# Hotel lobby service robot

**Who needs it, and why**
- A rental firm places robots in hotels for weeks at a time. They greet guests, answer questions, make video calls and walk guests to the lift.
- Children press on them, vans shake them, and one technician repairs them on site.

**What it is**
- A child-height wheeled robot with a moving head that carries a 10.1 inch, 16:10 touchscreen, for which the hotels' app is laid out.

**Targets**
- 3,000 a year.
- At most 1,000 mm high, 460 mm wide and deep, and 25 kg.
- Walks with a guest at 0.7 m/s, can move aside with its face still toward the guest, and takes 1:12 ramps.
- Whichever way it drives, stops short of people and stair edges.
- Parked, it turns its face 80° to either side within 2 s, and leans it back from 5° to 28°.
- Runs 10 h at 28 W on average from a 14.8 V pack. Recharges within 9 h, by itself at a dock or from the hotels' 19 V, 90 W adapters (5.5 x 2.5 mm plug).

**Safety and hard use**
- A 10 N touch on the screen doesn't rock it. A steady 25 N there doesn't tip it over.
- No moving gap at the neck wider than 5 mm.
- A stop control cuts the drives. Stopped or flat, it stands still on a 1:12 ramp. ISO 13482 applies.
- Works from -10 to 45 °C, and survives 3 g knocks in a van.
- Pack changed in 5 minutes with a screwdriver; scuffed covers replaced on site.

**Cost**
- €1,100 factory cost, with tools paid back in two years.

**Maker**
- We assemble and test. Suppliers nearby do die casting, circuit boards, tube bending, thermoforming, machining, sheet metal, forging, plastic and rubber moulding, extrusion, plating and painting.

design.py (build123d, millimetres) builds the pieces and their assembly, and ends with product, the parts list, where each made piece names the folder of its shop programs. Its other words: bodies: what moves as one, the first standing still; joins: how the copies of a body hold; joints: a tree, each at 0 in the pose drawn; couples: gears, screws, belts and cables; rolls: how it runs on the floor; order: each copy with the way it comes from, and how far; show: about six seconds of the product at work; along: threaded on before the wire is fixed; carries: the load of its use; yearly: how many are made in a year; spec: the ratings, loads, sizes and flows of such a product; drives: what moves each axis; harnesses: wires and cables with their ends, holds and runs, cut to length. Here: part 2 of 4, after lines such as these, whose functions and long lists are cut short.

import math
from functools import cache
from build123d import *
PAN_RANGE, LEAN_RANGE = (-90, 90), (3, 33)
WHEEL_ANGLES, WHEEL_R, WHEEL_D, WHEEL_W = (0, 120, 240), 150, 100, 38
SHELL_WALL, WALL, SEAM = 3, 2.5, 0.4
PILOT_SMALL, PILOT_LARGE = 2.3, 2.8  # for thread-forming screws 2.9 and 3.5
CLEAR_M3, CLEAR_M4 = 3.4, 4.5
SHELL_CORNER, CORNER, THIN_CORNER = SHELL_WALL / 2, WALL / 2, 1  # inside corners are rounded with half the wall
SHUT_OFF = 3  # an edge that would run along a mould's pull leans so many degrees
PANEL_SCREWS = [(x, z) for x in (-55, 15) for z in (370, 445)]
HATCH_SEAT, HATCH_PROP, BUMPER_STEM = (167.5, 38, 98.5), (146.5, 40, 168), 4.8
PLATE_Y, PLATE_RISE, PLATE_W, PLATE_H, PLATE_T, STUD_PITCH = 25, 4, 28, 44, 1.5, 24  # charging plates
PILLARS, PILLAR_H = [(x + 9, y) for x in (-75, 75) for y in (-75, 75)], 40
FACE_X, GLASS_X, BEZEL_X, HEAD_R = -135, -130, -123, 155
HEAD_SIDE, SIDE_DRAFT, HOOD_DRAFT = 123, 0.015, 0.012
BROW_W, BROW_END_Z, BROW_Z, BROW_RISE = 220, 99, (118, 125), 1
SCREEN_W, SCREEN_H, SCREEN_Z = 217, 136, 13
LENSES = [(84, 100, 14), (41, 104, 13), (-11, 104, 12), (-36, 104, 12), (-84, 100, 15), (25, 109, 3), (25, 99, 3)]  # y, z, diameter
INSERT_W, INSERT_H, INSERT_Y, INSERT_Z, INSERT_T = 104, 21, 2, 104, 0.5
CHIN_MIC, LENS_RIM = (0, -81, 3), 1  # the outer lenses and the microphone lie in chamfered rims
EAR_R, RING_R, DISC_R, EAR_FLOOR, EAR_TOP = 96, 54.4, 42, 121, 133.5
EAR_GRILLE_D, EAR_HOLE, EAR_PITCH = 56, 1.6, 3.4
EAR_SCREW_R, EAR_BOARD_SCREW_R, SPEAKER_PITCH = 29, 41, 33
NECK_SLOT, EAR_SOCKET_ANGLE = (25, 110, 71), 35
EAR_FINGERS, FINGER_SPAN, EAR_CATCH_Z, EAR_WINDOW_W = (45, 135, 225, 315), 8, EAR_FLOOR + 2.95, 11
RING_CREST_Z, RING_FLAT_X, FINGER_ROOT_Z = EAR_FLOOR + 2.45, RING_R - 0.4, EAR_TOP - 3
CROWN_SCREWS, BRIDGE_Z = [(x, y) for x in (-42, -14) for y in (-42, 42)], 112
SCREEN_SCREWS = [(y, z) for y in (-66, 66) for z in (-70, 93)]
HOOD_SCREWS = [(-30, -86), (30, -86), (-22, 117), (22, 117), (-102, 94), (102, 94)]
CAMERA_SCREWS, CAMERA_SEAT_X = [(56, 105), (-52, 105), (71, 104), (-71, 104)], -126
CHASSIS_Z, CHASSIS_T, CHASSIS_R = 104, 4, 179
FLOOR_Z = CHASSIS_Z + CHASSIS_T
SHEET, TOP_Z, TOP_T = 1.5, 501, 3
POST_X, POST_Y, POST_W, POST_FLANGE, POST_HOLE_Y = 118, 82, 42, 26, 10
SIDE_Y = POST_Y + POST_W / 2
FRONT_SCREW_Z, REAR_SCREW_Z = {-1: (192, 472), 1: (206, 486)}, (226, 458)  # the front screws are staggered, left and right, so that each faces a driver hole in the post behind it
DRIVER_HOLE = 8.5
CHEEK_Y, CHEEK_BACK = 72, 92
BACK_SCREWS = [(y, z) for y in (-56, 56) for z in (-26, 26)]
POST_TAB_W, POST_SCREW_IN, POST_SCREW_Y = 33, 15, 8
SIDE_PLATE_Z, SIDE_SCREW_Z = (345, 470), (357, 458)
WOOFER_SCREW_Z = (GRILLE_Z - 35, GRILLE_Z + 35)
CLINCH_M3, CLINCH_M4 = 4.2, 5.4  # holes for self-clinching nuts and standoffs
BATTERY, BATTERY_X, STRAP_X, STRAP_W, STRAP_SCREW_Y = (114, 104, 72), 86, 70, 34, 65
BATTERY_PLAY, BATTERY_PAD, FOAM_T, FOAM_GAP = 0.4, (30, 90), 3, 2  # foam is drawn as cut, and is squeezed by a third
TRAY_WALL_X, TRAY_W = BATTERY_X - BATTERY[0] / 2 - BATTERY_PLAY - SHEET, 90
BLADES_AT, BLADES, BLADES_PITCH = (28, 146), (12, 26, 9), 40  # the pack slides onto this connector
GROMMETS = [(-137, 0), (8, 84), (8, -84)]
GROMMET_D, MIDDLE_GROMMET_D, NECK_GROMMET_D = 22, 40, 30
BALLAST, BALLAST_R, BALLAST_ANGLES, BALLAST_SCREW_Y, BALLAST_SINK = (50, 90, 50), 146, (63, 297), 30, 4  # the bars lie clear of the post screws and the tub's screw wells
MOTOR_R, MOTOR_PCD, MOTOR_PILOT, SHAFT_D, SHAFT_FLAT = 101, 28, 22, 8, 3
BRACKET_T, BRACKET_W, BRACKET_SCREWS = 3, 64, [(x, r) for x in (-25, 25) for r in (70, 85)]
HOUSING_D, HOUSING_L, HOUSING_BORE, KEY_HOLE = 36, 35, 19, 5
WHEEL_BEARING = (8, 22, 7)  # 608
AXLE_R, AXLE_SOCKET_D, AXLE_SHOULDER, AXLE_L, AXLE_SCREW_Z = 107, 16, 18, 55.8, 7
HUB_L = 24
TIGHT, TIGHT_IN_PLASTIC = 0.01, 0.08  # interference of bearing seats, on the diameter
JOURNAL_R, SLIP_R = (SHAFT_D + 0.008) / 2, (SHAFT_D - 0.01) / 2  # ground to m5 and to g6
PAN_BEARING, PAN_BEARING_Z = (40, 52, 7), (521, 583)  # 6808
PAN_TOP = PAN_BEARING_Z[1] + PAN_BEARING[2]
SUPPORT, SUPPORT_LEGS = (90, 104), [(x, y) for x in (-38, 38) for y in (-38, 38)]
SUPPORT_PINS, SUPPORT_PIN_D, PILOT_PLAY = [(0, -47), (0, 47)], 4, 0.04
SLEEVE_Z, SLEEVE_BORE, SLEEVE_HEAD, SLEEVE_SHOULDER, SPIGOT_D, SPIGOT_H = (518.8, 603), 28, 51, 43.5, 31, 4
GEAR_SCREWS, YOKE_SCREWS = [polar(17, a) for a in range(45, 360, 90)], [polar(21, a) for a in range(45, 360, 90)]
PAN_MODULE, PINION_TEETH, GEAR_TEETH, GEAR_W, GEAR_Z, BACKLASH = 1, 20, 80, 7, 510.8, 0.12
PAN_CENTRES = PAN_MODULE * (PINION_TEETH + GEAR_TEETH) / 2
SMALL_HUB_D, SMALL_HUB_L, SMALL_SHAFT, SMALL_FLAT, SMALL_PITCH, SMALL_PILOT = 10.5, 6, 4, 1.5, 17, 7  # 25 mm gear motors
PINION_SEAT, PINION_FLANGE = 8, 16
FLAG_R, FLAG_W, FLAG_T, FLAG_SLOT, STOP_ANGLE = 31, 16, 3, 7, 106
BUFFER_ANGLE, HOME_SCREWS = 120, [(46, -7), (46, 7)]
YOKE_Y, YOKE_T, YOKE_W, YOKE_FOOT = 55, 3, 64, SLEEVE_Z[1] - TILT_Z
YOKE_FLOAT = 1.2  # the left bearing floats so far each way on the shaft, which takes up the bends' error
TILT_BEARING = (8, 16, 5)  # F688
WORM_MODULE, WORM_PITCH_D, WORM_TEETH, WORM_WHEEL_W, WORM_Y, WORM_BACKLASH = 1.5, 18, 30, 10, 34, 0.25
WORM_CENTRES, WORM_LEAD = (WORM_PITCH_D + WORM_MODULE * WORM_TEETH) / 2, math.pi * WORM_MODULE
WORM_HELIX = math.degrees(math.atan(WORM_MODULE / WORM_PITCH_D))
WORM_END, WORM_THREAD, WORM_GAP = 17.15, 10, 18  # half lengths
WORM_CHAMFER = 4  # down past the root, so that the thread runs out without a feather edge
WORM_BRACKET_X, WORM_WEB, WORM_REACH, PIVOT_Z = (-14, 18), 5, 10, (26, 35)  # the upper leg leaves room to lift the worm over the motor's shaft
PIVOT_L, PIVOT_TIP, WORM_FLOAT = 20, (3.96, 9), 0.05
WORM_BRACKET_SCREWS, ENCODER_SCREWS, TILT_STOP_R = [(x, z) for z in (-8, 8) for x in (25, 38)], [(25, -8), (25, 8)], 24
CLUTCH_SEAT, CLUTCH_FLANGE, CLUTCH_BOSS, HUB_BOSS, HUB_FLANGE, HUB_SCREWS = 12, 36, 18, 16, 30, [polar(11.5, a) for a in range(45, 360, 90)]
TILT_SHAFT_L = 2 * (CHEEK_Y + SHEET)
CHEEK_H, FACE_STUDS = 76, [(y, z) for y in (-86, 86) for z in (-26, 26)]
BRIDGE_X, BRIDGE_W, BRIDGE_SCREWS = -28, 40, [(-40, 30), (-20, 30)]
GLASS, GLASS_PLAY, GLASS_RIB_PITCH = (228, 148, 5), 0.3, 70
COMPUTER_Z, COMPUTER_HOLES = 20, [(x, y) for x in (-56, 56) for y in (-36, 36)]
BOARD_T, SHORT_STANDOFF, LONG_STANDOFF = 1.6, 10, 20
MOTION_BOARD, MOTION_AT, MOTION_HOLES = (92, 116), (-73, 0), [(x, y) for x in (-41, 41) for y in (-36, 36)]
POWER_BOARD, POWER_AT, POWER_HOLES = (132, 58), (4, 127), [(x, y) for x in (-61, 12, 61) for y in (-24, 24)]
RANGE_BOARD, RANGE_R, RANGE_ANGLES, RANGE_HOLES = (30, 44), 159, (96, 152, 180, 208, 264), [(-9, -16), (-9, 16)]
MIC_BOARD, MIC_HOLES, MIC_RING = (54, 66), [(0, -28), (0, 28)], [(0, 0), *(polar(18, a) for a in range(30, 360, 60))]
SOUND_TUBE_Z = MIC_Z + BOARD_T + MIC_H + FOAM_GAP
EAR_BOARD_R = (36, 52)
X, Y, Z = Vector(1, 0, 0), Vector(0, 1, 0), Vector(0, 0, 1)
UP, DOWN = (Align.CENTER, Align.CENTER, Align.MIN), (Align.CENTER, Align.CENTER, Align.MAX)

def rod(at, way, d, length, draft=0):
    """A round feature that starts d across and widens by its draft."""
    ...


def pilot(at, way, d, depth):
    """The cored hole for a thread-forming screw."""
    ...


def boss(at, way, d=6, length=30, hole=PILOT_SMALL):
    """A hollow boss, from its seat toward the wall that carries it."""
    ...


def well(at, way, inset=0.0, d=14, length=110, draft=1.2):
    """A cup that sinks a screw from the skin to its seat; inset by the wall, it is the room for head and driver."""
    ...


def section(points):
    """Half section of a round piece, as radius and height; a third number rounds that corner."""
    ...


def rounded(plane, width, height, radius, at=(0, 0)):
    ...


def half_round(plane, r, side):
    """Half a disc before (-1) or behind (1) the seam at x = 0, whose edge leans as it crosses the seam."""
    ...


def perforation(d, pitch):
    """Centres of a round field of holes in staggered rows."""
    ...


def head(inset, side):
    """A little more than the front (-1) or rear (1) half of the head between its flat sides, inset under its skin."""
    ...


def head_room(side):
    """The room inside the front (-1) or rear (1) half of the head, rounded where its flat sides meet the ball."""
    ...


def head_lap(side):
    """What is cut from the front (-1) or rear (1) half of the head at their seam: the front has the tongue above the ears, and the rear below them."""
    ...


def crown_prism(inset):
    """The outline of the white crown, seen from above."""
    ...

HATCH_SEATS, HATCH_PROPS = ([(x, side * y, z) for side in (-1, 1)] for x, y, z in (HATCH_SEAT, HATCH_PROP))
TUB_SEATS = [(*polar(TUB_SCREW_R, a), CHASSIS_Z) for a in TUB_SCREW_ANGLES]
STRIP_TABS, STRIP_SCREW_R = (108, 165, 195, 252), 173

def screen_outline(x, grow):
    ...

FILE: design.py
def make_face_bezel():
    seats = [(BEZEL_X, y, z) for y, z in SCREEN_SCREWS + HOOD_SCREWS] + [(CAMERA_SEAT_X, y, z) for y, z in CAMERA_SCREWS]
    with BuildPart() as room:
        add(head(WALL, -1))
        split(bisect_by=Plane.YZ.offset(BEZEL_X), keep=Keep.BOTTOM)
        extrude(screen_outline(GLASS_X, 5), FACE_X - GLASS_X, mode=Mode.SUBTRACT)  # seat of the glass
        fillet(room.faces().sort_by(Axis.X)[0].edges(), CORNER)
    with BuildPart() as bezel:
        add(head(0, -1))
        split(bisect_by=Plane.YZ.offset(BEZEL_X - SEAM), keep=Keep.BOTTOM)
        fillet(bezel.faces().sort_by(Axis.X)[0].edges(), 3.5)
        add(room.part, mode=Mode.SUBTRACT)
        with BuildSketch(Plane.YZ.offset(FACE_X)):  # the brow over the cameras
            with BuildLine():
                arcs = [ThreePointArc((-BROW_W / 2, BROW_END_Z + lift), (0, z), (BROW_W / 2, BROW_END_Z + lift)) for z, lift in zip(BROW_Z, (-0.8, 0.8))]
                for end in (0, 1):
                    Line(arcs[0] @ end, arcs[1] @ end)
            make_face()
        extrude(amount=BROW_RISE, dir=-X)
        add([rod(p, -X, 5.6, p[0] - FACE_X - 2, 1) for p in seats])
        for turn, reach in zip((0, 90, 180, 270), GLASS[:2] * 2):  # ribs that locate the glass
            for side in (-1, 1):
                loft([rounded(Plane((x, 0, SCREEN_Z), (0, *polar(1, turn)), X), 6 + grow, 1.4 + grow, 0.3, (reach / 2 + GLASS_PLAY + 3, side * GLASS_RIB_PITCH / 2)) for x, grow in ((GLASS_X + 4, 0), (FACE_X + 2, 0.25))])
        loft([screen_outline(FACE_X, 7), screen_outline(GLASS_X - 1, 0), screen_outline(GLASS_X, 0)], ruled=True, mode=Mode.SUBTRACT)
        add([pilot(p, -X, PILOT_SMALL, p[0] - FACE_X - 2) for p in seats], mode=Mode.SUBTRACT)
        with BuildSketch(Plane.YZ.offset(FACE_X)):  # bed of the camera insert
            with Locations((INSERT_Y, INSERT_Z)):
                SlotOverall(INSERT_W + SEAM, INSERT_H + SEAM)
        extrude(amount=INSERT_T, mode=Mode.SUBTRACT)
        add([rod((FACE_X, y, z), X, d, WALL) for y, z, d in [*LENSES, CHIN_MIC]], mode=Mode.SUBTRACT)
        add([rod((FACE_X + LENS_RIM + 0.2, y, z), -X, d - 0.4, LENS_RIM + BROW_RISE + 0.4, 45) for y, z, d in (LENSES[0], LENSES[4], CHIN_MIC)], mode=Mode.SUBTRACT)
    return bezel.part


def make_camera_insert():
    with BuildPart() as insert:
        with BuildSketch():
            SlotOverall(INSERT_W, INSERT_H)
            for y, z, d in LENSES:
                if abs(y - INSERT_Y) < INSERT_W / 2:
                    with Locations((y - INSERT_Y, z - INSERT_Z)):
                        Circle(d / 2, mode=Mode.SUBTRACT)
        extrude(amount=INSERT_T)
    return insert.part


def head_openings(side, grow=0.0):
    """Both ear openings of the hood (-1) or the rear shell (1), and the slot in which the neck stands while the head tilts: its edge stays 8 inside the shield's lip."""
    with BuildPart() as ears:
        extrude(half_round(Plane.XZ.offset(-220), EAR_R + SEAM + grow, side), 440, dir=-Y)
    with BuildPart() as slot:
        front, back, half = (size + grow for size in NECK_SLOT)
        narrow = half - back * math.tan(math.radians(SHUT_OFF))
        with BuildSketch(Plane.XY.offset(-85)) as outline:
            with BuildLine():
                ThreePointArc((0, half), (-front, 0), (0, -half))
                Polyline((0, -half), (back, -narrow), (back, narrow), (0, half))
            make_face()
            fillet(outline.vertices().group_by(Axis.X)[-1], 60 + grow)
        extrude(amount=-110)
    return [ears.part, slot.part]


def make_hood():
    with BuildPart() as room:
        add(head_room(-1))
        with BuildSketch(Plane.YZ.offset(BEZEL_X - 1)):  # lugs for the bezel
            with Locations([(y, z + math.copysign(15, z)) for y, z in HOOD_SCREWS]):
                SlotCenterToCenter(30, 9, rotation=90)
        extrude(amount=WALL + 1, mode=Mode.SUBTRACT)
    with BuildPart() as hood:
        add(head(0, -1))
        split(bisect_by=Plane.YZ.offset(BEZEL_X))
        add(room.part, mode=Mode.SUBTRACT)
        add([*head_openings(-1), crown_prism(0)], mode=Mode.SUBTRACT)
        add(head_lap(-1), mode=Mode.SUBTRACT)
        add([rod((BEZEL_X, y, z), X, CLEAR_M3, WALL) for y, z in HOOD_SCREWS], mode=Mode.SUBTRACT)
    return hood.part


def make_rear_head_shell():
    seats = [(CHEEK_BACK, y, z) for y, z in BACK_SCREWS]
    with BuildPart() as room:
        add(head_room(1))
        add([well(p, X, d=12) for p in seats], mode=Mode.SUBTRACT)
        fillet(room.edges(Select.NEW), CORNER)
    with BuildPart() as shell:
        add(head(0, 1))
        add(room.part, mode=Mode.SUBTRACT)
        add(head_openings(1), mode=Mode.SUBTRACT)
        add(head_lap(1), mode=Mode.SUBTRACT)
        add([well(p, X, d=12, length=20) for p in seats])
        add([well(p, X, 2, d=12) for p in seats], mode=Mode.SUBTRACT)
        add([rod(p, X, CLEAR_M3, 3) for p in seats], mode=Mode.SUBTRACT)
        with BuildSketch(Plane.YZ.offset(100)):  # the computer's air comes in below and leaves above
            with Locations((0, -4), (0, 60)):
                with GridLocations(38, 7, 2, 6):
                    SlotOverall(34, 3)
        extrude(amount=60, mode=Mode.SUBTRACT)
    return shell.part


def make_crown():
    seats = [(x, y, BRIDGE_Z) for x, y in CROWN_SCREWS]
    with BuildPart() as room:
        add(head(WALL, -1))
        add([boss(p, Z) for p in seats] + [boss((BRIDGE_X + x, y, SOUND_TUBE_Z), Z, 5) for x, y in MIC_RING], mode=Mode.SUBTRACT)
    with BuildPart() as crown:
        add(crown_prism(SEAM))
        add(head(0, -1), mode=Mode.INTERSECT)
        add(room.part, mode=Mode.SUBTRACT)
        add(head_lap(-1), mode=Mode.SUBTRACT)
        add([rod((BRIDGE_X + x, y, BRIDGE_Z), Z, 1.5, 40) for x, y in MIC_RING], mode=Mode.SUBTRACT)  # microphone ports
    return crown.part


def ear_windows():
    """Through these windows in the ear panel's floor the core forms a catch for each of the light ring's fingers."""
    low, top, inner = EAR_FLOOR - WALL - 0.5, EAR_CATCH_Z + 0.7, EAR_BOARD_R[1]
    with BuildPart() as window:
        revolve(Rot(0, 0, -15) * section([(inner, low), (RING_R + 0.7, low), (RING_R + 0.6, EAR_CATCH_Z), (RING_R - 0.1, top), (inner + 0.4, top)]), Axis.Z, 30)
        with BuildSketch(Plane.YZ):
            Polygon((-EAR_WINDOW_W / 2 - 0.4, low), (EAR_WINDOW_W / 2 + 0.4, low), (EAR_WINDOW_W / 2, top), (-EAR_WINDOW_W / 2, top), align=None)
        extrude(amount=EAR_R, mode=Mode.INTERSECT)
    return [Rot(0, 0, angle) * window.part for angle in EAR_FINGERS]


def make_ear_panel():
    """Built about the tilt axis, with z outward from the head's middle."""
    under, mouth = EAR_FLOOR - WALL, RING_R + 0.2
    seats = [(0, side * EAR_SCREW_R, CHEEK_Y + SHEET) for side in (-1, 1)]
    screws = [(side * EAR_BOARD_SCREW_R, 0) for side in (-1, 1)] + [(u * SPEAKER_PITCH / 2, v * SPEAKER_PITCH / 2) for u in (-1, 1) for v in (-1, 1)]
    with BuildPart() as panel:
        with BuildSketch(Plane.XZ) as outline:
            with BuildLine():
                dome = ThreePointArc((EAR_R - 0.2, HEAD_SIDE - 0.5), (76, 129), (mouth, EAR_TOP))
                inside = ThreePointArc((EAR_R - 2.6, HEAD_SIDE - 2.3), (76, 126.4), (mouth + 2.9, EAR_TOP - 3))
                Polyline(dome @ 0, (EAR_R, 116), (EAR_R - 2.4, 116), inside @ 0)
                Polyline(dome @ 1, (mouth - 0.14, EAR_FLOOR), (18.5, EAR_FLOOR), (18.5, under), (mouth + 2.6, under), inside @ 1)
            make_face()
            for corner, radius in ((inside @ 0, CORNER), (inside @ 1, CORNER), ((mouth, EAR_FLOOR, 0), CORNER), ((mouth + WALL, under, 0), CORNER + WALL)):
                fillet(outline.vertices().sort_by_distance(corner)[0], radius)
        revolve(axis=Axis.Z)
        add([well(p, Z, d=11, length=under + 1 - p[2], draft=0.8) for p in seats] + [rod((x, y, under - 4), Z, 6, 5, 1) for x, y in screws])
        add([well(p, Z, 2, d=11, draft=0.8) for p in seats] + [rod((x, y, under - 4), Z, PILOT_SMALL, 8) for x, y in screws], mode=Mode.SUBTRACT)
        add([rod(p, Z, CLEAR_M3, 3) for p in seats] + ear_windows(), mode=Mode.SUBTRACT)
        extrude(rounded(Plane.XY.offset(under).rotated((0, 0, EAR_SOCKET_ANGLE)), 10, 15, 1, (sum(EAR_BOARD_R) / 2, 0)), WALL, mode=Mode.SUBTRACT)  # for the LED board's socket
    return panel.part


def finger_slots():
    """The slots that free the light ring's fingers."""
    slot = Solid.make_loft([rounded(Plane.XY.offset(z), 6, wide, 0.1, (RING_R, 0)).wire() for z, wide in ((EAR_FLOOR, 2.5), (FINGER_ROOT_Z, 1.5))])
    return [Rot(0, 0, angle + side * FINGER_SPAN / 2) * slot for angle in EAR_FINGERS for side in (-1, 1)]


def make_ear_ring():
    """It is pushed in and turned until its four sprung fingers click into the ear panel's windows: 30 N in and 75 N out, which bares the panel's screws."""
    with BuildPart() as barb:
        revolve(section([(RING_R - 0.6, EAR_FLOOR + 0.6), (RING_R, EAR_FLOOR + 0.6), (RING_R + 0.55, EAR_FLOOR + 2), (RING_R + 0.55, EAR_CATCH_Z), (RING_R - 0.6, EAR_FLOOR + 4.1)]), Axis.Z, FINGER_SPAN)
    with BuildPart() as ring:
        revolve(section([(RING_R - 1.6, EAR_FLOOR), (RING_R - 1.1, EAR_FLOOR), (RING_R - 0.25, EAR_FLOOR + 0.6), (RING_R - 0.1, RING_CREST_Z), (RING_R - 0.25, EAR_TOP),
                         (RING_R - 3, EAR_TOP + 0.3), (DISC_R, EAR_TOP - 0.8), (DISC_R, EAR_TOP - 2.5), (RING_R - 1.9, EAR_TOP - 2.5, THIN_CORNER)]), Axis.Z)
        flat = [(RING_FLAT_X - 0.05, EAR_FLOOR), (RING_R, EAR_FLOOR), (RING_R, EAR_TOP + 1), (RING_FLAT_X - 0.15, EAR_TOP + 1), (RING_FLAT_X, RING_CREST_Z)]
        extrude(section(flat), 12, both=True, mode=Mode.SUBTRACT)  # a flat keeps the gate's scar off the panel
        for angle in EAR_FINGERS:
            add(Rot(0, 0, angle - FINGER_SPAN / 2) * barb.part)
        add(finger_slots(), mode=Mode.SUBTRACT)
    return ring.part


def make_ear_disc():
    ledge = EAR_TOP - 2.5
    with BuildPart() as disc:
        revolve(section([(0, ledge + 1.6), (DISC_R - 0.8, ledge + 1.6), (DISC_R - 0.2, ledge), (DISC_R + 2.5, ledge), (DISC_R + 2.5, ledge - 1.5), (DISC_R - 2, ledge - 1.5), (DISC_R - 3, ledge - 0.2), (0, ledge - 0.2)]), Axis.Z)
        with BuildSketch(Plane.XY.offset(ledge - 1)):
            with Locations(perforation(EAR_GRILLE_D, EAR_PITCH)):
                Circle(EAR_HOLE / 2)
        extrude(amount=4, mode=Mode.SUBTRACT, clean=False)
    return disc.part


# ================================================================ sheet metal
MODULES = [Rot(0, 0, a) * Pos(0, 0, WHEEL_D / 2) * Rot(0, 90, 0) * Rot(0, 0, 90) for a in WHEEL_ANGLES]  # z along the axle, y up
BRACKET_TOP = CHASSIS_Z - WHEEL_D / 2
BRACKET_SEATS = [(module * Pos(x, BRACKET_TOP - BRACKET_T, r)).position for module in MODULES for x, r in BRACKET_SCREWS]
RANGE_BOARDS = [Rot(0, 0, a) * Pos(RANGE_R, 0, FLOOR_Z - LONG_STANDOFF - BOARD_T) for a in RANGE_ANGLES]
RANGE_SEATS = [(place * Pos(*hole)).position for place in RANGE_BOARDS for hole in RANGE_HOLES]
BOARD_SPOTS = [(at[0] + x, at[1] + y) for at, holes in ((MOTION_AT, MOTION_HOLES), (POWER_AT, POWER_HOLES)) for x, y in holes]
POST_SCREWS = [(u * (POST_X - POST_SCREW_IN), v * POST_Y + w * POST_SCREW_Y) for u in (-1, 1) for v in (-1, 1) for w in (-1, 1)]
STRAP_SCREWS = [(STRAP_X + x, side * STRAP_SCREW_Y) for x in (-9, 9) for side in (-1, 1)]
SIDE_SCREWS = [(side * (POST_X - POST_SCREW_IN), z) for side in (-1, 1) for z in SIDE_SCREW_Z]
PAN_MOTOR_SCREWS = [(-PAN_CENTRES, side * SMALL_PITCH / 2) for side in (-1, 1)]
MOTOR_SCREWS = [polar(MOTOR_PCD / 2, a) for a in range(45, 360, 90)]
POST_TIE_Z, YOKE_TIE_Z, CHEEK_TIE_Z = (150, 260, 385), -62, 30.5
CHASSIS_TIES = {"right floor": (-126, 36, 90), "left floor": (-126, -36, 270), "right rear floor": (38, 68, 0), "left rear floor": (38, -68, 0), "right range": (-3, 116, 90), "left range": (-3, -116, 270),
                "trunk": (10, 58, 0), "beacon": (10, -58, 0), "dock": (132, 98, 270)}  # x, y, direction of the cable
ALONG_Y = Rot(-90, 0, 0)


def bent(plane, points, thickness):
    """Section of a strip bent square at each point, with its metal to the left of them and an inner radius of one thickness."""
    points = [Vector(p) for p in points]
    left = [Z.cross(b - a).normalized() * thickness for a, b in zip(points, points[1:])]
    other = [points[0] + left[0], *(p + a + b for p, a, b in zip(points[1:], left, left[1:])), points[-1] + left[-1]]
    with BuildSketch(plane) as strip:
        Polygon(*points, *other[::-1], align=None)
        for p, q, a, b in zip(points[1:], other[1:], left, left[1:]):
            for corner, radii in zip((q, p) if a.cross(b).Z > 0 else (p, q), (1, 2)):
                fillet(strip.vertices().sort_by_distance(corner)[0], radii * thickness)
    return strip.sketch


def holes(plane, *groups):
    """Round holes on a plane, as (diameter, centres)."""
    with BuildSketch(plane) as sketch:
        for d, centres in groups:
            with Locations([tuple(c)[:2] for c in centres]):
                Circle(d / 2)
    return sketch.sketch


def tie_slots(plane, centres, gap=8):
    """Pairs of slots that leave a bridge for a cable tie."""
    with BuildSketch(plane) as sketch:
        with Locations(centres):
            with GridLocations(gap, 0, 2, 1):
                SlotOverall(8, 3, rotation=90)
    return sketch.sketch


CHASSIS_M4 = [tuple(p)[:2] for p in BRACKET_SEATS + TUB_SEATS] + STRAP_SCREWS
CHASSIS_M3 = [polar(STRIP_SCREW_R, a) for a in STRIP_TABS]
BALLASTS = [Rot(0, 0, a) * Pos(BALLAST_R, 0, CHASSIS_Z) for a in BALLAST_ANGLES]
BALLAST_SEATS = [(place * Pos(0, side * BALLAST_SCREW_Y, BALLAST_SINK - BALLAST[2])).position for place in BALLASTS for side in (-1, 1)]


def make_chassis():
    plane = Plane.XY.offset(CHASSIS_Z)
    with BuildPart() as plate:
        with BuildSketch(plane) as outline:
            Circle(CHASSIS_R)
            with Locations((CHASSIS_R, 0)):  # room for the dock pad's terminals
                Rectangle(30, 300, mode=Mode.SUBTRACT)
            fillet(outline.vertices(), 10)
        extrude(amount=CHASSIS_T)
        extrude(holes(plane, (4, CHASSIS_M4), (3, CHASSIS_M3), (6, BALLAST_SEATS), (CLEAR_M4, POST_SCREWS), (CLINCH_M3, BOARD_SPOTS + RANGE_SEATS), (GROMMET_D, GROMMETS), (MIDDLE_GROMMET_D, [(0, 0)])), CHASSIS_T, mode=Mode.SUBTRACT)
        for *at, angle in CHASSIS_TIES.values():
            extrude(tie_slots(Plane((*at, CHASSIS_Z), polar(1, angle + 90), Z), [(0, 0)]), CHASSIS_T, mode=Mode.SUBTRACT)
    return plate.part


def make_ballast():
    """A sawn length of square bar that hangs under the chassis; its screws are threaded into the chassis, and end flush with it."""
    with BuildPart() as bar:
        Box(*BALLAST, align=DOWN)
        for side in (-1, 1):
            foot = (0, side * BALLAST_SCREW_Y, -BALLAST[2])
            add([rod(foot, Z, 6.6, BALLAST[2]), rod(foot, Z, 11, BALLAST_SINK)], mode=Mode.SUBTRACT)
    return bar.part


def make_motor_bracket():
    outer = MOTOR_R + BRACKET_T
    with BuildPart() as bracket:
        extrude(bent(Plane.YZ, [(BRACKET_TOP, 63), (BRACKET_TOP, outer), (-21, outer)], BRACKET_T), BRACKET_W / 2, both=True)
        chamfer(bracket.edges().filter_by(Axis.Z).group_by(Axis.Y)[0], 16)
        extrude(holes(Plane.XY.offset(MOTOR_R), (MOTOR_PILOT + 0.3, [(0, 0)])), BRACKET_T, mode=Mode.SUBTRACT)
        with BuildSketch(Plane.XY.offset(MOTOR_R)):  # the screw holes open into the pilot hole
            with PolarLocations(MOTOR_PCD / 2 - 3, 4, 45):
                SlotCenterToCenter(6, CLEAR_M3)
        extrude(amount=BRACKET_T, mode=Mode.SUBTRACT)
        add([rod((x, BRACKET_TOP, r), -Y, CLEAR_M4, BRACKET_T) for x, r in BRACKET_SCREWS], mode=Mode.SUBTRACT)
    return bracket.part


def make_post():
    """A channel whose web lies on x = 0, with a tab at each end."""
    half = POST_W / 2
    pairs = lambda levels: [(side * POST_HOLE_Y, z) for z in levels for side in (-1, 1)]
    ways = [(side * POST_HOLE_Y, z) for side, levels in FRONT_SCREW_Z.items() for z in levels]
    with BuildPart() as post:
        extrude(bent(Plane.XY.offset(FLOOR_Z + 5), [(-POST_FLANGE, -half), (0, -half), (0, half), (-POST_FLANGE, half)], SHEET), TOP_Z - FLOOR_Z - 10)
        extrude(bent(Plane.XZ, [(-24, FLOOR_Z), (0, FLOOR_Z), (0, TOP_Z), (-24, TOP_Z)], SHEET), POST_TAB_W / 2, both=True)
        extrude(holes(Plane.YZ, (4, [(-y, z) for y, z in ways]), (DRIVER_HOLE, ways), (CLINCH_M4, pairs(REAR_SCREW_Z + WOOFER_SCREW_Z))), -SHEET, mode=Mode.SUBTRACT)
        extrude(tie_slots(Plane.YZ, [(0, z) for z in POST_TIE_Z]), -SHEET, mode=Mode.SUBTRACT)
        extrude(holes(Plane.XZ, (CLINCH_M4, [(-POST_SCREW_IN, z) for z in SIDE_SCREW_Z])), half, both=True, mode=Mode.SUBTRACT)
        for z in (FLOOR_Z, TOP_Z - SHEET):
            extrude(holes(Plane.XY.offset(z), (CLINCH_M4, [(-POST_SCREW_IN, side * POST_SCREW_Y) for side in (-1, 1)])), SHEET, mode=Mode.SUBTRACT)
    return post.part


def make_side_plate():
    middle = sum(SIDE_PLATE_Z) / 2
    with BuildPart() as plate:
        with BuildSketch():
            with Locations((0, middle)):
                RectangleRounded(2 * POST_X - 8, SIDE_PLATE_Z[1] - SIDE_PLATE_Z[0], 6)
            with Locations((-20, middle), (60, middle)):
                RectangleRounded(44, 84, 10, mode=Mode.SUBTRACT)
        extrude(amount=SHEET)
        extrude(holes(Plane.XY, (CLEAR_M4 + 0.3, SIDE_SCREWS), (CLINCH_M4, PANEL_SCREWS)), SHEET, mode=Mode.SUBTRACT)
    return plate.part


PAN_BUFFERS = [polar(FLAG_R, side * BUFFER_ANGLE) for side in (-1, 1)]


def make_top_plate():
    plane = Plane.XY.offset(TOP_Z)
    with BuildPart() as plate:
        with BuildSketch(plane):
            RectangleRounded(2 * POST_X, 2 * SIDE_Y, 14)
            SlotArc(Edge.make_three_point_arc(*(polar(FLAG_R, a) for a in (-STOP_ANGLE, 0, STOP_ANGLE))), FLAG_SLOT, mode=Mode.SUBTRACT)  # its ends stop the pan flag, behind the buffers
            with GridLocations(0, 150, 1, 2):
                SlotOverall(80, 26, mode=Mode.SUBTRACT)
            with Locations(SUPPORT_PINS[1]):  # one of the neck support's pins stands in a slot, the other in a reamed hole
                SlotOverall(SUPPORT_PIN_D + 2, SUPPORT_PIN_D + 0.1, rotation=90, mode=Mode.SUBTRACT)
        extrude(amount=TOP_T)
        extrude(holes(plane, (CLEAR_M4 + 0.3, POST_SCREWS), (CLINCH_M4, PILLARS), (3.9, SUPPORT_LEGS), (3, PAN_BUFFERS + HOME_SCREWS), (CLEAR_M3, PAN_MOTOR_SCREWS), (NECK_GROMMET_D, [(0, 0)])), TOP_T, mode=Mode.SUBTRACT)
        extrude(holes(plane, (SMALL_PILOT + PILOT_PLAY, [(-PAN_CENTRES, 0)]), (SUPPORT_PIN_D + PILOT_PLAY, SUPPORT_PINS[:1])), TOP_T, mode=Mode.SUBTRACT)
    return plate.part


BLADES_STUDS = [(BLADES_AT[0], BLADES_AT[1] + side * BLADES_PITCH / 2) for side in (-1, 1)]


def make_battery_tray():
    """The pack slides in from the rear, up to the connector in the front wall; two tabs hang behind the chassis for the hatch's screws."""
    rear, tab_y, tab_z = HATCH_SEAT
    wall = Plane.YZ.offset(TRAY_WALL_X)
    with BuildPart() as tray:
        extrude(bent(Plane.XZ, [(TRAY_WALL_X, BLADES_STUDS[1][1] + 8), (TRAY_WALL_X, FLOOR_Z), (rear - SHEET, FLOOR_Z), (rear - SHEET, tab_z - 6)], SHEET), TRAY_W / 2, both=True)
        extrude(rounded(Plane.XY.offset(FLOOR_Z), 30, 2 * tab_y - 14, 4, (rear, 0)), 20, both=True, mode=Mode.SUBTRACT)  # room for the rear wheel
        extrude(rounded(Plane.XY.offset(FLOOR_Z), STRAP_W, 2 * STRAP_SCREW_Y + 14, 3, (STRAP_X, 0)), SHEET)
        extrude(holes(Plane.XY.offset(FLOOR_Z), (CLEAR_M4, STRAP_SCREWS), (6, BRACKET_SEATS[:4])), SHEET, mode=Mode.SUBTRACT)
        extrude(holes(wall, (3, BLADES_STUDS)) + rounded(wall, BLADES[0] + 0.6, BLADES[1] + 0.6, 0.8, BLADES_AT), SHEET, mode=Mode.SUBTRACT)
        add([rod(p, -X, CLINCH_M3, SHEET) for p in HATCH_SEATS], mode=Mode.SUBTRACT)
    return tray.part


def make_battery_strap():
    foot, top, y, end = FLOOR_Z + SHEET, FLOOR_Z + SHEET + BATTERY[2] + FOAM_GAP, BATTERY[1] / 2 + BATTERY_PLAY, STRAP_SCREW_Y + 7
    with BuildPart() as strap:
        extrude(bent(Plane.YZ.offset(STRAP_X), [(-end, foot), (-y, foot), (-y, top), (y, top), (y, foot), (end, foot)], SHEET), STRAP_W / 2, both=True)
        extrude(holes(Plane.XY.offset(foot), (CLEAR_M4 + 0.5, STRAP_SCREWS)), SHEET, mode=Mode.SUBTRACT)
    return strap.part


def make_battery_pad():
    with BuildPart() as pad:
        extrude(rounded(Plane.XY, *BATTERY_PAD, 3), FOAM_T)
    return pad.part


def make_charging_plate():
    with BuildPart() as plate:
        extrude(rounded(Plane.XY, PLATE_W, PLATE_H, 4), PLATE_T)
        extrude(holes(Plane.XY, (3, [(0, side * STUD_PITCH / 2) for side in (-1, 1)])), PLATE_T, mode=Mode.SUBTRACT)
    return plate.part


YOKE_LEGS = [Location(), Pos(0, YOKE_FLOAT, 0) * Rot(0, 0, 180)]


def make_yoke():
    """Both bearing seats are reamed in one pass after bending, and plugged while it is plated."""
    right, left = (Plane(leg * Plane.XZ.offset(-YOKE_Y).location) for leg in YOKE_LEGS)
    with BuildPart() as yoke:
        extrude(bent(Plane.YZ, [(YOKE_FLOAT - YOKE_Y, 0), (YOKE_FLOAT - YOKE_Y, YOKE_FOOT), (YOKE_Y, YOKE_FOOT), (YOKE_Y, 0)], YOKE_T), YOKE_W / 2, both=True)
        extrude(holes(Plane.XY.offset(YOKE_FOOT), (CLEAR_M4, YOKE_SCREWS), (SPIGOT_D + 0.2, [(0, 0)])), YOKE_T, mode=Mode.SUBTRACT)
        for leg, width in ((right, 90), (left, YOKE_W)):
            extrude(rounded(leg, width, 36, 6), YOKE_T)
            extrude(holes(leg, (TILT_BEARING[1] - TIGHT, [(0, 0)])), YOKE_T, mode=Mode.SUBTRACT)
        extrude(holes(right, (CLEAR_M3 + 0.4, WORM_BRACKET_SCREWS), (6.2, [(-TILT_STOP_R, 0)])), YOKE_T, mode=Mode.SUBTRACT)
        extrude(holes(left, (CLEAR_M3 + 0.4, ENCODER_SCREWS)), YOKE_T, mode=Mode.SUBTRACT)
        extrude(tie_slots(left, [(0, YOKE_TIE_Z)]), YOKE_T, mode=Mode.SUBTRACT)
    return yoke.part


def make_cheek():
    """The head's right cheek; turned over, it is the left one."""
    front, web = BEZEL_X + SHEET, Plane.XZ.offset(-CHEEK_Y - SHEET)
    stop = [polar(TILT_STOP_R, 180 + a) for a in (LEAN_RANGE[0], sum(LEAN_RANGE) / 2, LEAN_RANGE[1])]
    with BuildPart() as cheek:
        extrude(bent(Plane.XY, [(front, 95), (front, CHEEK_Y), (CHEEK_BACK - SHEET, CHEEK_Y), (CHEEK_BACK - SHEET, 48)], SHEET), CHEEK_H / 2, both=True)
        extrude(holes(web, (SHAFT_D + 0.3, [(0, 0)]), (CLEAR_M3, HUB_SCREWS + [(x, side * z) for x, z in BRIDGE_SCREWS for side in (-1, 1)]), (CLINCH_M3, [(0, -EAR_SCREW_R), (0, EAR_SCREW_R)])), SHEET, mode=Mode.SUBTRACT)
        with BuildSketch(web):
            SlotArc(Edge.make_three_point_arc(*stop), 11)
            with Locations((-78, 0), (52, 0)):
                RectangleRounded(52, 46, 12)
        extrude(amount=SHEET, mode=Mode.SUBTRACT)
        extrude(holes(Plane.YZ.offset(front), (CLEAR_M3 + 0.4, FACE_STUDS)), SHEET, mode=Mode.SUBTRACT)
        extrude(holes(Plane.YZ.offset(CHEEK_BACK), (CLINCH_M3, BACK_SCREWS)), -SHEET, mode=Mode.SUBTRACT)
    return cheek.part

def make_screen_plate():
    """Its x runs across the head and its y up the face."""
    with BuildPart() as plate:
        with BuildSketch():
            with Locations((0, SCREEN_Z)):
                RectangleRounded(GLASS[0] - 4, GLASS[1] - 4, 10)
            with Locations([(y, z - math.copysign(5, z)) for y, z in SCREEN_SCREWS]):
                RectangleRounded(16, 20, 4)
            with Locations((0, COMPUTER_Z)):  # vents
                with GridLocations(18, 0, 5, 1):
                    SlotOverall(80, 10, rotation=90, mode=Mode.SUBTRACT)
            with Locations((0, -40)):  # for the screen's socket
                RectangleRounded(44, 16, 4, mode=Mode.SUBTRACT)
        extrude(amount=SHEET)
        extrude(holes(Plane.XY, (CLEAR_M3, SCREEN_SCREWS), (3, FACE_STUDS), (CLINCH_M3, [(x, COMPUTER_Z + y) for x, y in COMPUTER_HOLES])), SHEET, mode=Mode.SUBTRACT)
    return plate.part


SCREEN_FOAM = [(GLASS[0] - less, GLASS[1] - less, radius) for less, radius in ((6, 10), (24, 4))]


def make_screen_foam():
    with BuildPart() as foam:
        with BuildSketch():
            RectangleRounded(*SCREEN_FOAM[0])
            RectangleRounded(*SCREEN_FOAM[1], mode=Mode.SUBTRACT)
        extrude(amount=FOAM_T)
    return foam.part


def make_crown_bridge():
    with BuildPart() as bridge:
        extrude(bent(Plane.YZ.offset(BRIDGE_X), [(CHEEK_Y, 23), (CHEEK_Y, BRIDGE_Z), (-CHEEK_Y, BRIDGE_Z), (-CHEEK_Y, 23)], SHEET), BRIDGE_W / 2, both=True)
        extrude(holes(Plane.XY.offset(BRIDGE_Z), (CLEAR_M3, CROWN_SCREWS), (CLINCH_M3, [(BRIDGE_X + x, y) for x, y in MIC_HOLES])), -SHEET, mode=Mode.SUBTRACT)
        extrude(holes(Plane.XZ, (CLINCH_M3, BRIDGE_SCREWS)), CHEEK_Y, both=True, mode=Mode.SUBTRACT)
        extrude(rounded(Plane.XZ, 22, 56, 8, (BRIDGE_X, 70)), CHEEK_Y, both=True, mode=Mode.SUBTRACT)
    return bridge.part


# ================================================================ drive parts
def flat(at, start, length):
    """What is cut from a shaft along z to leave a flat toward +x."""
    return Solid.make_box(10, 20, length, Plane((at, -10, start)))


def gear_outline(plane, module, teeth, backlash):
    """Involute teeth of 20 degrees, one of them on +x."""
    pitch = module * teeth / 2
    base, root, tip = pitch * math.cos(math.radians(20)), pitch - 1.25 * module, pitch + module
    roll = lambda r: math.degrees(math.tan(math.acos(min(base / r, 1))) - math.acos(min(base / r, 1)))
    half = lambda r: 90 / teeth - math.degrees(backlash / 2 / pitch) + roll(pitch) - roll(r)
    flank, edges = [max(base, root), (max(base, root) + tip) / 2, tip], []
    for k in range(teeth):
        a = 360 * k / teeth
        for side in (-1, 1):
            edges.append(Edge.make_three_point_arc(*(polar(r, a + side * half(r)) for r in flank)))
            if base > root:
                edges.append(Edge.make_line(polar(root, a + side * half(root)), polar(base, a + side * half(base))))
        edges.append(Edge.make_line(polar(tip, a - half(tip)), polar(tip, a + half(tip))))
        edges.append(Edge.make_line(polar(root, a + half(root)), polar(root, a + 360 / teeth - half(root))))
    return plane * Face(Wire(edges))


HOUSING_SEAT = (WHEEL_BEARING[1] - TIGHT) / 2
HOUSING_SECTION = [(MOTOR_PILOT / 2 + 0.5, 0), (HOUSING_D / 2 - 0.5, 0), (HOUSING_D / 2, 0.5), (HOUSING_D / 2, HOUSING_L - 0.5), (HOUSING_D / 2 - 0.5, HOUSING_L), (HOUSING_SEAT + 0.4, HOUSING_L), (HOUSING_SEAT, HOUSING_L - 0.4),
                   (HOUSING_SEAT, HOUSING_L - 2 * WHEEL_BEARING[2]), (HOUSING_BORE / 2, HOUSING_L - 2 * WHEEL_BEARING[2]), (HOUSING_BORE / 2, 3), (MOTOR_PILOT / 2 + 0.03, 3), (MOTOR_PILOT / 2 + 0.03, 0.5)]
KEY_HOLE_Z = AXLE_R + AXLE_SCREW_Z - MOTOR_R - BRACKET_T


def make_bearing_housing():
    with BuildPart() as housing:
        revolve(section(HOUSING_SECTION), Axis.Z)
        extrude(holes(Plane.XY, (CLEAR_M3, MOTOR_SCREWS)), HOUSING_L, mode=Mode.SUBTRACT)
        add(rod((0, 0, KEY_HOLE_Z), X, KEY_HOLE, HOUSING_D), mode=Mode.SUBTRACT)  # the axle's set screw goes in here
    return housing.part


JOURNAL_END = AXLE_SHOULDER + 2 * WHEEL_BEARING[2]
AXLE_OUTLINE = [(AXLE_SOCKET_D / 2 - 0.5, 0), (AXLE_SOCKET_D / 2, 0.5), (AXLE_SOCKET_D / 2, AXLE_SHOULDER - 2), (6, AXLE_SHOULDER), (JOURNAL_R, AXLE_SHOULDER), (JOURNAL_R, JOURNAL_END),
                (SLIP_R, JOURNAL_END + 1), (SLIP_R, AXLE_L - 0.5), (SLIP_R - 0.5, AXLE_L)]
AXLE_SOCKET_L, AXLE_FLAT_Z, AXLE_TAP_L = 15, JOURNAL_END + 2, 13


def make_axle():
    with BuildPart() as axle:
        revolve(section([(0, AXLE_SOCKET_L), (SHAFT_D / 2 + 0.01, AXLE_SOCKET_L), (SHAFT_D / 2 + 0.01, 0.4), (SHAFT_D / 2 + 0.4, 0), *AXLE_OUTLINE, (0, AXLE_L)]), Axis.Z)
        add([rod((0, 0, AXLE_L), -Z, 3, AXLE_TAP_L), rod((0, 0, AXLE_SCREW_Z), X, 4, 10), flat(SHAFT_FLAT, AXLE_FLAT_Z, 30)], mode=Mode.SUBTRACT)
    return axle.part


SUPPORT_SEAT = (PAN_BEARING[1] - TIGHT_IN_PLASTIC) / 2
SUPPORT_LEDGE = SUPPORT_SEAT - 1.3


def support_seat(mouth, way, stock=0.0):
    """A pan bearing's seat, from its lead-in to its ledge."""
    r, floor = SUPPORT_SEAT - stock, mouth + way * (PAN_BEARING[2] - stock)
    return [(r + 0.5, mouth), (r, mouth + way * 0.5), (r - stock / 4, floor), (SUPPORT_LEDGE, floor)]


def make_neck_support(stock=0.0):
    """Its two seats are moulded with stock, and bored."""
    low, middle, plate = PAN_BEARING_Z[0], sum(PAN_BEARING_Z) / 2, TOP_Z + TOP_T
    with BuildPart() as support:
        extrude(rounded(Plane.XY.offset(low), *SUPPORT, 7), SHELL_WALL)
        add(rod((-PAN_CENTRES, 0, low), Z, PINION_FLANGE + 5, SHELL_WALL), mode=Mode.SUBTRACT)  # room for the pinion's clutch
        add(rod((0, 0, PAN_TOP), -Z, 2 * (SUPPORT_SEAT + WALL), PAN_TOP - low, 0.6))
        fillet(support.edges().filter_by(lambda edge: edge.is_closed).filter_by_position(Axis.Z, low + 1, middle), SHELL_CORNER)
        add([rod((x, y, plate), Z, 7.5, low - plate, 1) for x, y in SUPPORT_LEGS] + [rod((x, y, plate), Z, 5, low - plate, 1) for x, y in SUPPORT_PINS])
        fillet(support.edges().filter_by(lambda edge: edge.is_closed).filter_by_position(Axis.Z, low - 1, low + 1), THIN_CORNER)
        add([rod((x, y, plate), -Z, SUPPORT_PIN_D, TOP_T) for x, y in SUPPORT_PINS])
        chamfer(support.edges().group_by(Axis.Z)[0], 0.5)
        for a in range(45, 360, 90):  # gussets
            with BuildSketch(Plane.XY.offset(low + 1).rotated((0, 0, a))):
                with Locations((SUPPORT_SEAT + 11.5, 0)):
                    Rectangle(21, 2.4)
            with BuildSketch(Plane.XY.offset(low + 22).rotated((0, 0, a))):
                with Locations((SUPPORT_SEAT + 2.5, 0)):
                    Rectangle(3, 1.8)
            loft()
        revolve(section([(0, low), *support_seat(low, 1, stock), (SUPPORT_LEDGE - 0.3, middle), *support_seat(PAN_TOP, -1, stock)[::-1], (0, PAN_TOP)]), Axis.Z, mode=Mode.SUBTRACT)
        add([pilot((x, y, plate), Z, PILOT_LARGE, low - plate) for x, y in SUPPORT_LEGS], mode=Mode.SUBTRACT)
    return support.part


SLEEVE_R, SLEEVE_TOP = (PAN_BEARING[0] - 0.025) / 2, SLEEVE_Z[1] + SPIGOT_H  # it slides into its bearings by hand, with retaining compound
SLEEVE_RELIEF = [(SLEEVE_R + 0.5, PAN_BEARING_Z[0] + 8), (SLEEVE_R - 0.5, PAN_BEARING_Z[0] + 11), (SLEEVE_R - 0.5, PAN_BEARING_Z[1] - 4), (SLEEVE_R + 0.5, PAN_BEARING_Z[1] - 1)]
SLEEVE_OUTLINE = [(SLEEVE_R - 0.5, SLEEVE_Z[0]), (SLEEVE_R, SLEEVE_Z[0] + 0.5), (SLEEVE_R, PAN_TOP), (SLEEVE_SHOULDER / 2, PAN_TOP), (SLEEVE_HEAD / 2, PAN_TOP + 2), (SLEEVE_HEAD / 2, SLEEVE_Z[1] - 0.5), (SLEEVE_HEAD / 2 - 0.5, SLEEVE_Z[1]),
                  (SPIGOT_D / 2, SLEEVE_Z[1]), (SPIGOT_D / 2, SLEEVE_TOP - 0.4), (SPIGOT_D / 2 - 0.4, SLEEVE_TOP)]
SLEEVE_TAP_L = 9.5


def make_pan_sleeve():
    """Its spigot centres the yoke, and keeps the trunk off the yoke's cut edge."""
    (low, high), bore = SLEEVE_Z, SLEEVE_BORE / 2
    with BuildPart() as sleeve:
        revolve(section([*SLEEVE_OUTLINE, (bore + 0.7, SLEEVE_TOP), (bore, SLEEVE_TOP - 2), (bore, low + 0.5), (bore + 0.5, low)]), Axis.Z)
        revolve(section(SLEEVE_RELIEF), Axis.Z, mode=Mode.SUBTRACT)
        add([rod((x, y, high), -Z, 4, SLEEVE_TAP_L) for x, y in YOKE_SCREWS] + [rod((x, y, low), Z, 3, SLEEVE_TAP_L) for x, y in GEAR_SCREWS], mode=Mode.SUBTRACT)
    return sleeve.part


GEAR_WEB_Z, GEAR_PLAY = GEAR_Z + GEAR_W - WALL, 0.3


def make_pan_gear():
    """The rim of its hub centres it on the sleeve's end."""
    low, rim, hub, register = SLEEVE_Z[0], PAN_BEARING_Z[0] - 0.2, SLEEVE_SHOULDER / 2, SLEEVE_R + GEAR_PLAY / 2
    with BuildPart() as gear:
        extrude(gear_outline(Plane.XY.offset(GEAR_Z), PAN_MODULE, GEAR_TEETH, BACKLASH), GEAR_W, dir=Z)
        add(rod((0, 0, GEAR_WEB_Z), -Z, 72, GEAR_W, 2), mode=Mode.SUBTRACT)
        revolve(section([(0, low - 2), (hub, low - 2), (hub - 0.05, rim), (register + 0.3, rim), (register, rim - 0.3), (register, low), (0, low)]), Axis.Z)
        extrude(holes(Plane.XY.offset(GEAR_WEB_Z), (SLEEVE_BORE, [(0, 0)]), (CLEAR_M3, GEAR_SCREWS)), 5, mode=Mode.SUBTRACT)
    return gear.part


def make_pan_flag():
    """It darkens the home switch, and meets the buffers and the top plate at the ends of the pan."""
    outer, under = FLAG_R + 1, Plane.XY.offset(GEAR_WEB_Z - FLAG_T)
    with BuildPart() as flag:
        extrude(bent(Plane.XZ, [(outer, TOP_Z - 11), (outer, GEAR_WEB_Z), (0, GEAR_WEB_Z)], FLAG_T), FLAG_W / 2, both=True)
        extrude(holes(under, (46, [(0, 0)])), FLAG_T)
        with BuildSketch(under):  # the screw holes open into the cable bore
            Circle(SLEEVE_BORE / 2)
            with PolarLocations(math.hypot(*GEAR_SCREWS[0]) - 3, 4, 45):
                SlotCenterToCenter(6, CLEAR_M3)
        extrude(amount=FLAG_T, mode=Mode.SUBTRACT)
    return flag.part


def small_bore(low, high):
    """The bore for a 4 mm motor shaft, with its lead-ins."""
    r = SMALL_SHAFT / 2 + 0.02
    return section([(0, low), (r + 0.3, low), (r, low + 0.3), (r, high - 0.3), (r + 0.3, high), (0, high)])


def make_pan_pinion():
    with BuildPart() as pinion:
        extrude(gear_outline(Plane.XY, PAN_MODULE, PINION_TEETH, BACKLASH), GEAR_W, dir=Z)
        Hole(PINION_SEAT / 2 + 0.02)
        chamfer([edge for edge in pinion.edges() if edge.is_closed], 0.3)
    return pinion.part


PINION_HUB_OUTLINE = [(SMALL_HUB_D / 2, -SMALL_HUB_L), (SMALL_HUB_D / 2, -1.4), (PINION_FLANGE / 2, -1.4), (PINION_FLANGE / 2, 0), (PINION_SEAT / 2, 0), (PINION_SEAT / 2, 16.3), (PINION_SEAT / 2 - 0.7, 17)]
PINION_SCREW_Z, PINION_THREAD_Z, PINION_BORE_L = -3.5, 6, 10


def make_pinion_hub():
    """The pinion bears on its flange, at z = 0; its end is threaded M8 x 1."""
    r, low = SMALL_SHAFT / 2 + 0.01, -SMALL_HUB_L
    with BuildPart() as hub:
        revolve(section([(0, low + PINION_BORE_L), (r, low + PINION_BORE_L), (r, low + 0.3), (r + 0.3, low), *PINION_HUB_OUTLINE, (0, PINION_HUB_OUTLINE[-1][1])]), Axis.Z)
        add(rod((0, 0, PINION_SCREW_Z), X, 3, 8), mode=Mode.SUBTRACT)
    return hub.part


WORM_TIP, WORM_ROOT, WORM_SCREW_Z = WORM_PITCH_D / 2 + WORM_MODULE, WORM_PITCH_D / 2 - 1.25 * WORM_MODULE, -13.5
WORM_SHOULDERS = {end: [(WORM_TIP - WORM_CHAMFER, end * WORM_THREAD), (WORM_TIP, end * (WORM_THREAD - WORM_CHAMFER))] for end in (-1, 1)}


def worm_groove(r):
    """Width of the worm's groove at a radius."""
    return WORM_LEAD / 2 + 2 * (r - WORM_PITCH_D / 2) * math.tan(math.radians(20))


def make_worm():
    """Single start, right hand; the groove crosses +x at z = 0."""
    over = WORM_TIP + 0.3
    with BuildPart() as turn:
        sweep(section([(WORM_ROOT, -worm_groove(WORM_ROOT) / 2), (over, -worm_groove(over) / 2), (over, worm_groove(over) / 2), (WORM_ROOT, worm_groove(WORM_ROOT) / 2)]), Edge.make_helix(WORM_LEAD, WORM_LEAD, WORM_PITCH_D / 2), is_frenet=True)
    with BuildPart() as worm:
        Cylinder(WORM_TIP, 2 * WORM_THREAD, rotation=(0, 0, 90))
        chamfer(worm.edges().filter_by(GeomType.CIRCLE), WORM_CHAMFER)
        for k in range(-3, 3):
            add(Pos(0, 0, k * WORM_LEAD) * turn.part, mode=Mode.SUBTRACT)
        Cylinder(SMALL_HUB_D / 2, 2 * WORM_END)
        revolve(small_bore(-WORM_END, WORM_END), Axis.Z, mode=Mode.SUBTRACT)
        add(rod((0, 0, WORM_SCREW_Z), X, 3, 8), mode=Mode.SUBTRACT)
    return worm.part


def worm_bracket_section():
    """Corners of the extruded channel, as y and z."""
    back, tip, low = YOKE_Y - YOKE_T, WORM_Y - WORM_REACH, -WORM_GAP - YOKE_T
    return [(tip, low), (back, low), (back, PIVOT_Z[1]), (tip, PIVOT_Z[1]), (tip, PIVOT_Z[0]), (back - WORM_WEB, PIVOT_Z[0]), (back - WORM_WEB, -WORM_GAP), (tip, -WORM_GAP)]


TILT_MOTOR_SCREWS, WORM_BRACKET_R, SMALL_DRIVER_HOLE = [(WORM_CENTRES + side * SMALL_PITCH / 2, WORM_Y) for side in (-1, 1)], 1, 6


def make_worm_bracket():
    """One reamed pass makes the seats of the motor's pilot and of the pivot; the play of its screws on the yoke sets the mesh."""
    with BuildPart() as bracket:
        with BuildSketch(Plane.YZ.offset(WORM_CENTRES + WORM_BRACKET_X[0])) as channel:
            Polygon(*worm_bracket_section(), align=None)
            fillet(channel.vertices(), WORM_BRACKET_R)
        extrude(amount=WORM_BRACKET_X[1] - WORM_BRACKET_X[0], dir=X)
        extrude(holes(Plane.XY, (SMALL_PILOT + 0.02, [(WORM_CENTRES, WORM_Y)]), (CLEAR_M3, TILT_MOTOR_SCREWS)), PIVOT_Z[1], both=True, mode=Mode.SUBTRACT)
        extrude(holes(Plane.XY, (SMALL_DRIVER_HOLE, TILT_MOTOR_SCREWS)), PIVOT_Z[1], mode=Mode.SUBTRACT)
        extrude(holes(Plane.XZ.offset(YOKE_T - YOKE_Y), (3, WORM_BRACKET_SCREWS)), WORM_WEB, mode=Mode.SUBTRACT)
        add(rod((WORM_CENTRES, WORM_Y, sum(PIVOT_Z) / 2), -Y, 4, WORM_REACH), mode=Mode.SUBTRACT)
    return bracket.part


PIVOT_OUTLINE = [(PIVOT_TIP[0] / 2 - 0.4, -PIVOT_TIP[1]), (PIVOT_TIP[0] / 2, 0.4 - PIVOT_TIP[1]), (PIVOT_TIP[0] / 2, 0), (SMALL_PILOT / 2 - 0.005, 0), (SMALL_PILOT / 2 - 0.005, PIVOT_L)]


def make_worm_pivot():
    """The worm runs on its tip and against its shoulder; it is pushed down on a feeler gauge, and locked."""
    with BuildPart() as pivot:
        revolve(section([(0, -PIVOT_TIP[1]), *PIVOT_OUTLINE, (0, PIVOT_L)]), Axis.Z)
    return pivot.part


def make_worm_wheel():
    twist = math.degrees(WORM_WHEEL_W * math.tan(math.radians(WORM_HELIX)) / (WORM_MODULE * WORM_TEETH))
    with BuildPart() as wheel:
        loft([gear_outline(Plane.XY.offset(side * WORM_WHEEL_W / 2).rotated((0, 0, side * twist)), WORM_MODULE, WORM_TEETH, WORM_BACKLASH) for side in (-1, 1)], ruled=True)
        Cylinder(CLUTCH_SEAT / 2 + 0.025, WORM_WHEEL_W, mode=Mode.SUBTRACT)
    return wheel.part


def hub_bore(low, high):
    """The bore for the tilt shaft, from high to low, with its lead-ins."""
    r = SHAFT_D / 2 + 0.015
    return [(r + 0.4, high), (r, high - 0.4), (r, low + 0.4), (r + 0.4, low)]


NOSE_R = 5.2  # a hub touches only the inner ring of its bearing
CLUTCH_OUTLINE = [(NOSE_R, -12), (CLUTCH_BOSS / 2, -11.2), (CLUTCH_BOSS / 2, -3), (CLUTCH_FLANGE / 2, -3), (CLUTCH_FLANGE / 2, 0), (CLUTCH_SEAT / 2, 0), (CLUTCH_SEAT / 2, 24.3), (CLUTCH_SEAT / 2 - 0.7, 25)]
CLUTCH_SCREW_Z, CLUTCH_THREAD_Z = -7, 9


def make_clutch_hub():
    """The worm wheel bears on its flange, at z = 0; its end is threaded M12 x 1."""
    with BuildPart() as hub:
        revolve(section(CLUTCH_OUTLINE + hub_bore(CLUTCH_OUTLINE[0][1], CLUTCH_OUTLINE[-1][1])), Axis.Z)
        add(rod((0, 0, CLUTCH_SCREW_Z), X, 5, 10), mode=Mode.SUBTRACT)
    return hub.part


CHEEK_HUB_L, CHEEK_HUB_T, CHEEK_HUB_SCREW_Z = CHEEK_Y - YOKE_Y - 1.1, 4.5, 9
CHEEK_HUB_OUTLINE = [(HUB_FLANGE / 2 - 0.4, 0), (HUB_FLANGE / 2, 0.4), (HUB_FLANGE / 2, CHEEK_HUB_T), (HUB_BOSS / 2, CHEEK_HUB_T), (HUB_BOSS / 2, CHEEK_HUB_L - 2.5), (NOSE_R, CHEEK_HUB_L)]


def make_cheek_hub():
    with BuildPart() as hub:
        revolve(section(CHEEK_HUB_OUTLINE + hub_bore(0, CHEEK_HUB_L)), Axis.Z)
        extrude(holes(Plane.XY, (3, HUB_SCREWS)), CHEEK_HUB_T, mode=Mode.SUBTRACT)
        add(rod((0, 0, CHEEK_HUB_SCREW_Z), X, 4, 10), mode=Mode.SUBTRACT)
    return hub.part


CLUTCH_Y = WORM_Y + WORM_WHEEL_W / 2
SHAFT_FLATS, SHAFT_FLAT_L, TILT_FLAT = (CHEEK_HUB_SCREW_Z - CHEEK_Y, CLUTCH_Y - CLUTCH_SCREW_Z, CHEEK_Y - CHEEK_HUB_SCREW_Z), 8, 3.3


def make_tilt_shaft():
    with BuildPart() as shaft:
        Cylinder(SLIP_R, TILT_SHAFT_L)
        chamfer(shaft.edges().filter_by(GeomType.CIRCLE), 0.5)
        add([flat(TILT_FLAT, z - SHAFT_FLAT_L / 2, SHAFT_FLAT_L) for z in SHAFT_FLATS], mode=Mode.SUBTRACT)
    return shaft.part


# ================================================================ bare boards
def bare_board(size, centres):
    with BuildPart() as board:
        extrude(rounded(Plane.XY, *size, 3), BOARD_T)
        extrude(holes(Plane.XY, (3.2, centres)), BOARD_T, mode=Mode.SUBTRACT)
    return board.part


def make_motion_board():
    return bare_board(MOTION_BOARD, MOTION_HOLES)


def make_power_board():
    return bare_board(POWER_BOARD, POWER_HOLES)


def make_range_board():
    return bare_board(RANGE_BOARD, RANGE_HOLES)


def make_microphone_board():
    return bare_board(MIC_BOARD, MIC_HOLES)


EAR_BOARD_HOLES = [(side * EAR_BOARD_SCREW_R, 0) for side in (-1, 1)]


def make_ear_board():
    with BuildPart() as board:
        Cylinder(EAR_BOARD_R[1], BOARD_T, align=UP)
        extrude(holes(Plane.XY, (2 * EAR_BOARD_R[0], [(0, 0)]), (3.2, EAR_BOARD_HOLES)), BOARD_T, mode=Mode.SUBTRACT)
    return board.part


# ================================================================ bought units, to their catalogue sizes
def block(at, width, depth, height):
    """A socket or casing that stands on z of at."""
    return Solid.make_box(width, depth, abs(height), Plane((at[0] - width / 2, at[1] - depth / 2, at[2] + min(height, 0))))


WHEEL_SOCKET, WOOFER_SOCKET, SPEAKER_SOCKET, HOME_SOCKET, ENCODER_SOCKET = (0, 21, -81), (-40, -35, -91), (0, 0, -23), (FLAG_R + 4, 0, -23), (-20, 18, 5)


def make_wheel_motor():
    with BuildPart() as motor:
        revolve(section([(0, -88), (16, -88), (16, -76), (17.9, -76), (17.9, -26.5), (17.5, -26.5), (17.5, -26), (18, -26), (18, 0), (MOTOR_PILOT / 2, 0), (MOTOR_PILOT / 2, 5), (4.1, 5), (4.1, -7), (0, -7)]), Axis.Z)
        extrude(holes(Plane.XY, (3, MOTOR_SCREWS)), -8.5, mode=Mode.SUBTRACT)
        add(block((0, WHEEL_SOCKET[1] - 5, WHEEL_SOCKET[2] - 4), 11, 10, 8))
    return motor.part


def motor_shaft(d, across, out):
    with BuildPart() as shaft:
        revolve(section([(0, -7), (d / 2, -7), (d / 2, out - 0.4), (d / 2 - 0.4, out), (0, out)]), Axis.Z)
        add(flat(across, out / 4, out), mode=Mode.SUBTRACT)
    return shaft.part


def make_wheel_motor_shaft():
    return motor_shaft(SHAFT_D, SHAFT_FLAT, 20)


def make_neck_motor_shaft():
    return motor_shaft(SMALL_SHAFT, SMALL_FLAT, 12)


NECK_SOCKET = (0, -17, -55)


def make_neck_motor():
    with BuildPart() as motor:
        revolve(section([(0, -60), (12.2, -60), (12.2, -23), (12.5, -23), (12.5, 0), (3.5, 0), (3.5, 2), (2.1, 2), (2.1, -7), (0, -7)]), Axis.Z)
        extrude(holes(Plane.XY, (3, [(side * SMALL_PITCH / 2, 0) for side in (-1, 1)])), -5.5, mode=Mode.SUBTRACT)
        add(block((0, NECK_SOCKET[1] + 4, NECK_SOCKET[2] - 2.5), 14, 8, 5))
    return motor.part


def make_omni_wheel():
    """Two rows of six barrel rollers round a dished hub with a flatted bore."""
    rim, roller, row, inner = WHEEL_D / 2, 9, WHEEL_W / 2 - 9, MOTOR_R + BRACKET_T + HOUSING_L - WHEEL_R
    with BuildPart() as barrel:
        with BuildSketch():
            with BuildLine():
                tread = ThreePointArc(polar(rim, -17), (rim, 0), polar(rim, 17))
                Polyline(tread @ 1, (rim - roller, (tread @ 1).Y), (rim - roller, (tread @ 0).Y), tread @ 0)
            make_face()
        revolve(axis=Axis((rim - roller, 0, 0), Y))
        add(rod((rim - roller, -20, 0), Y, 3, 40))
    with BuildPart() as wheel:
        revolve(section([(0, inner), (6, inner), (6, inner + 4.5), (21, inner + 4.5), (22, -15), (30, -15), (30, 15), (12, 15), (11, inner + HUB_L), (0, inner + HUB_L)]), Axis.Z)
        for z, turn in ((-row, 0), (row, 30)):
            with BuildSketch(Plane.XY.offset(z - 4)):
                with PolarLocations(0, 6, turn + 30):
                    Polygon((28, -1), (46.5, -5), (46.5, 5), (28, 1), align=None)
            extrude(amount=8)
            with Locations((0, 0, z)):
                with PolarLocations(0, 6, turn):
                    add(barrel.part)
        add(rod((0, 0, inner), Z, SHAFT_D + 0.05, HUB_L) - flat(SHAFT_FLAT + 0.03, inner + 3, HUB_L), mode=Mode.SUBTRACT)
    return wheel.part


def ring(bore, outside, width, ease=0.0):
    with BuildPart() as part:
        Cylinder(outside / 2, width, align=UP)
        Cylinder(bore / 2, width, align=UP, mode=Mode.SUBTRACT)
        if ease:
            chamfer(part.edges().filter_by(GeomType.CIRCLE), ease)
    return part.part
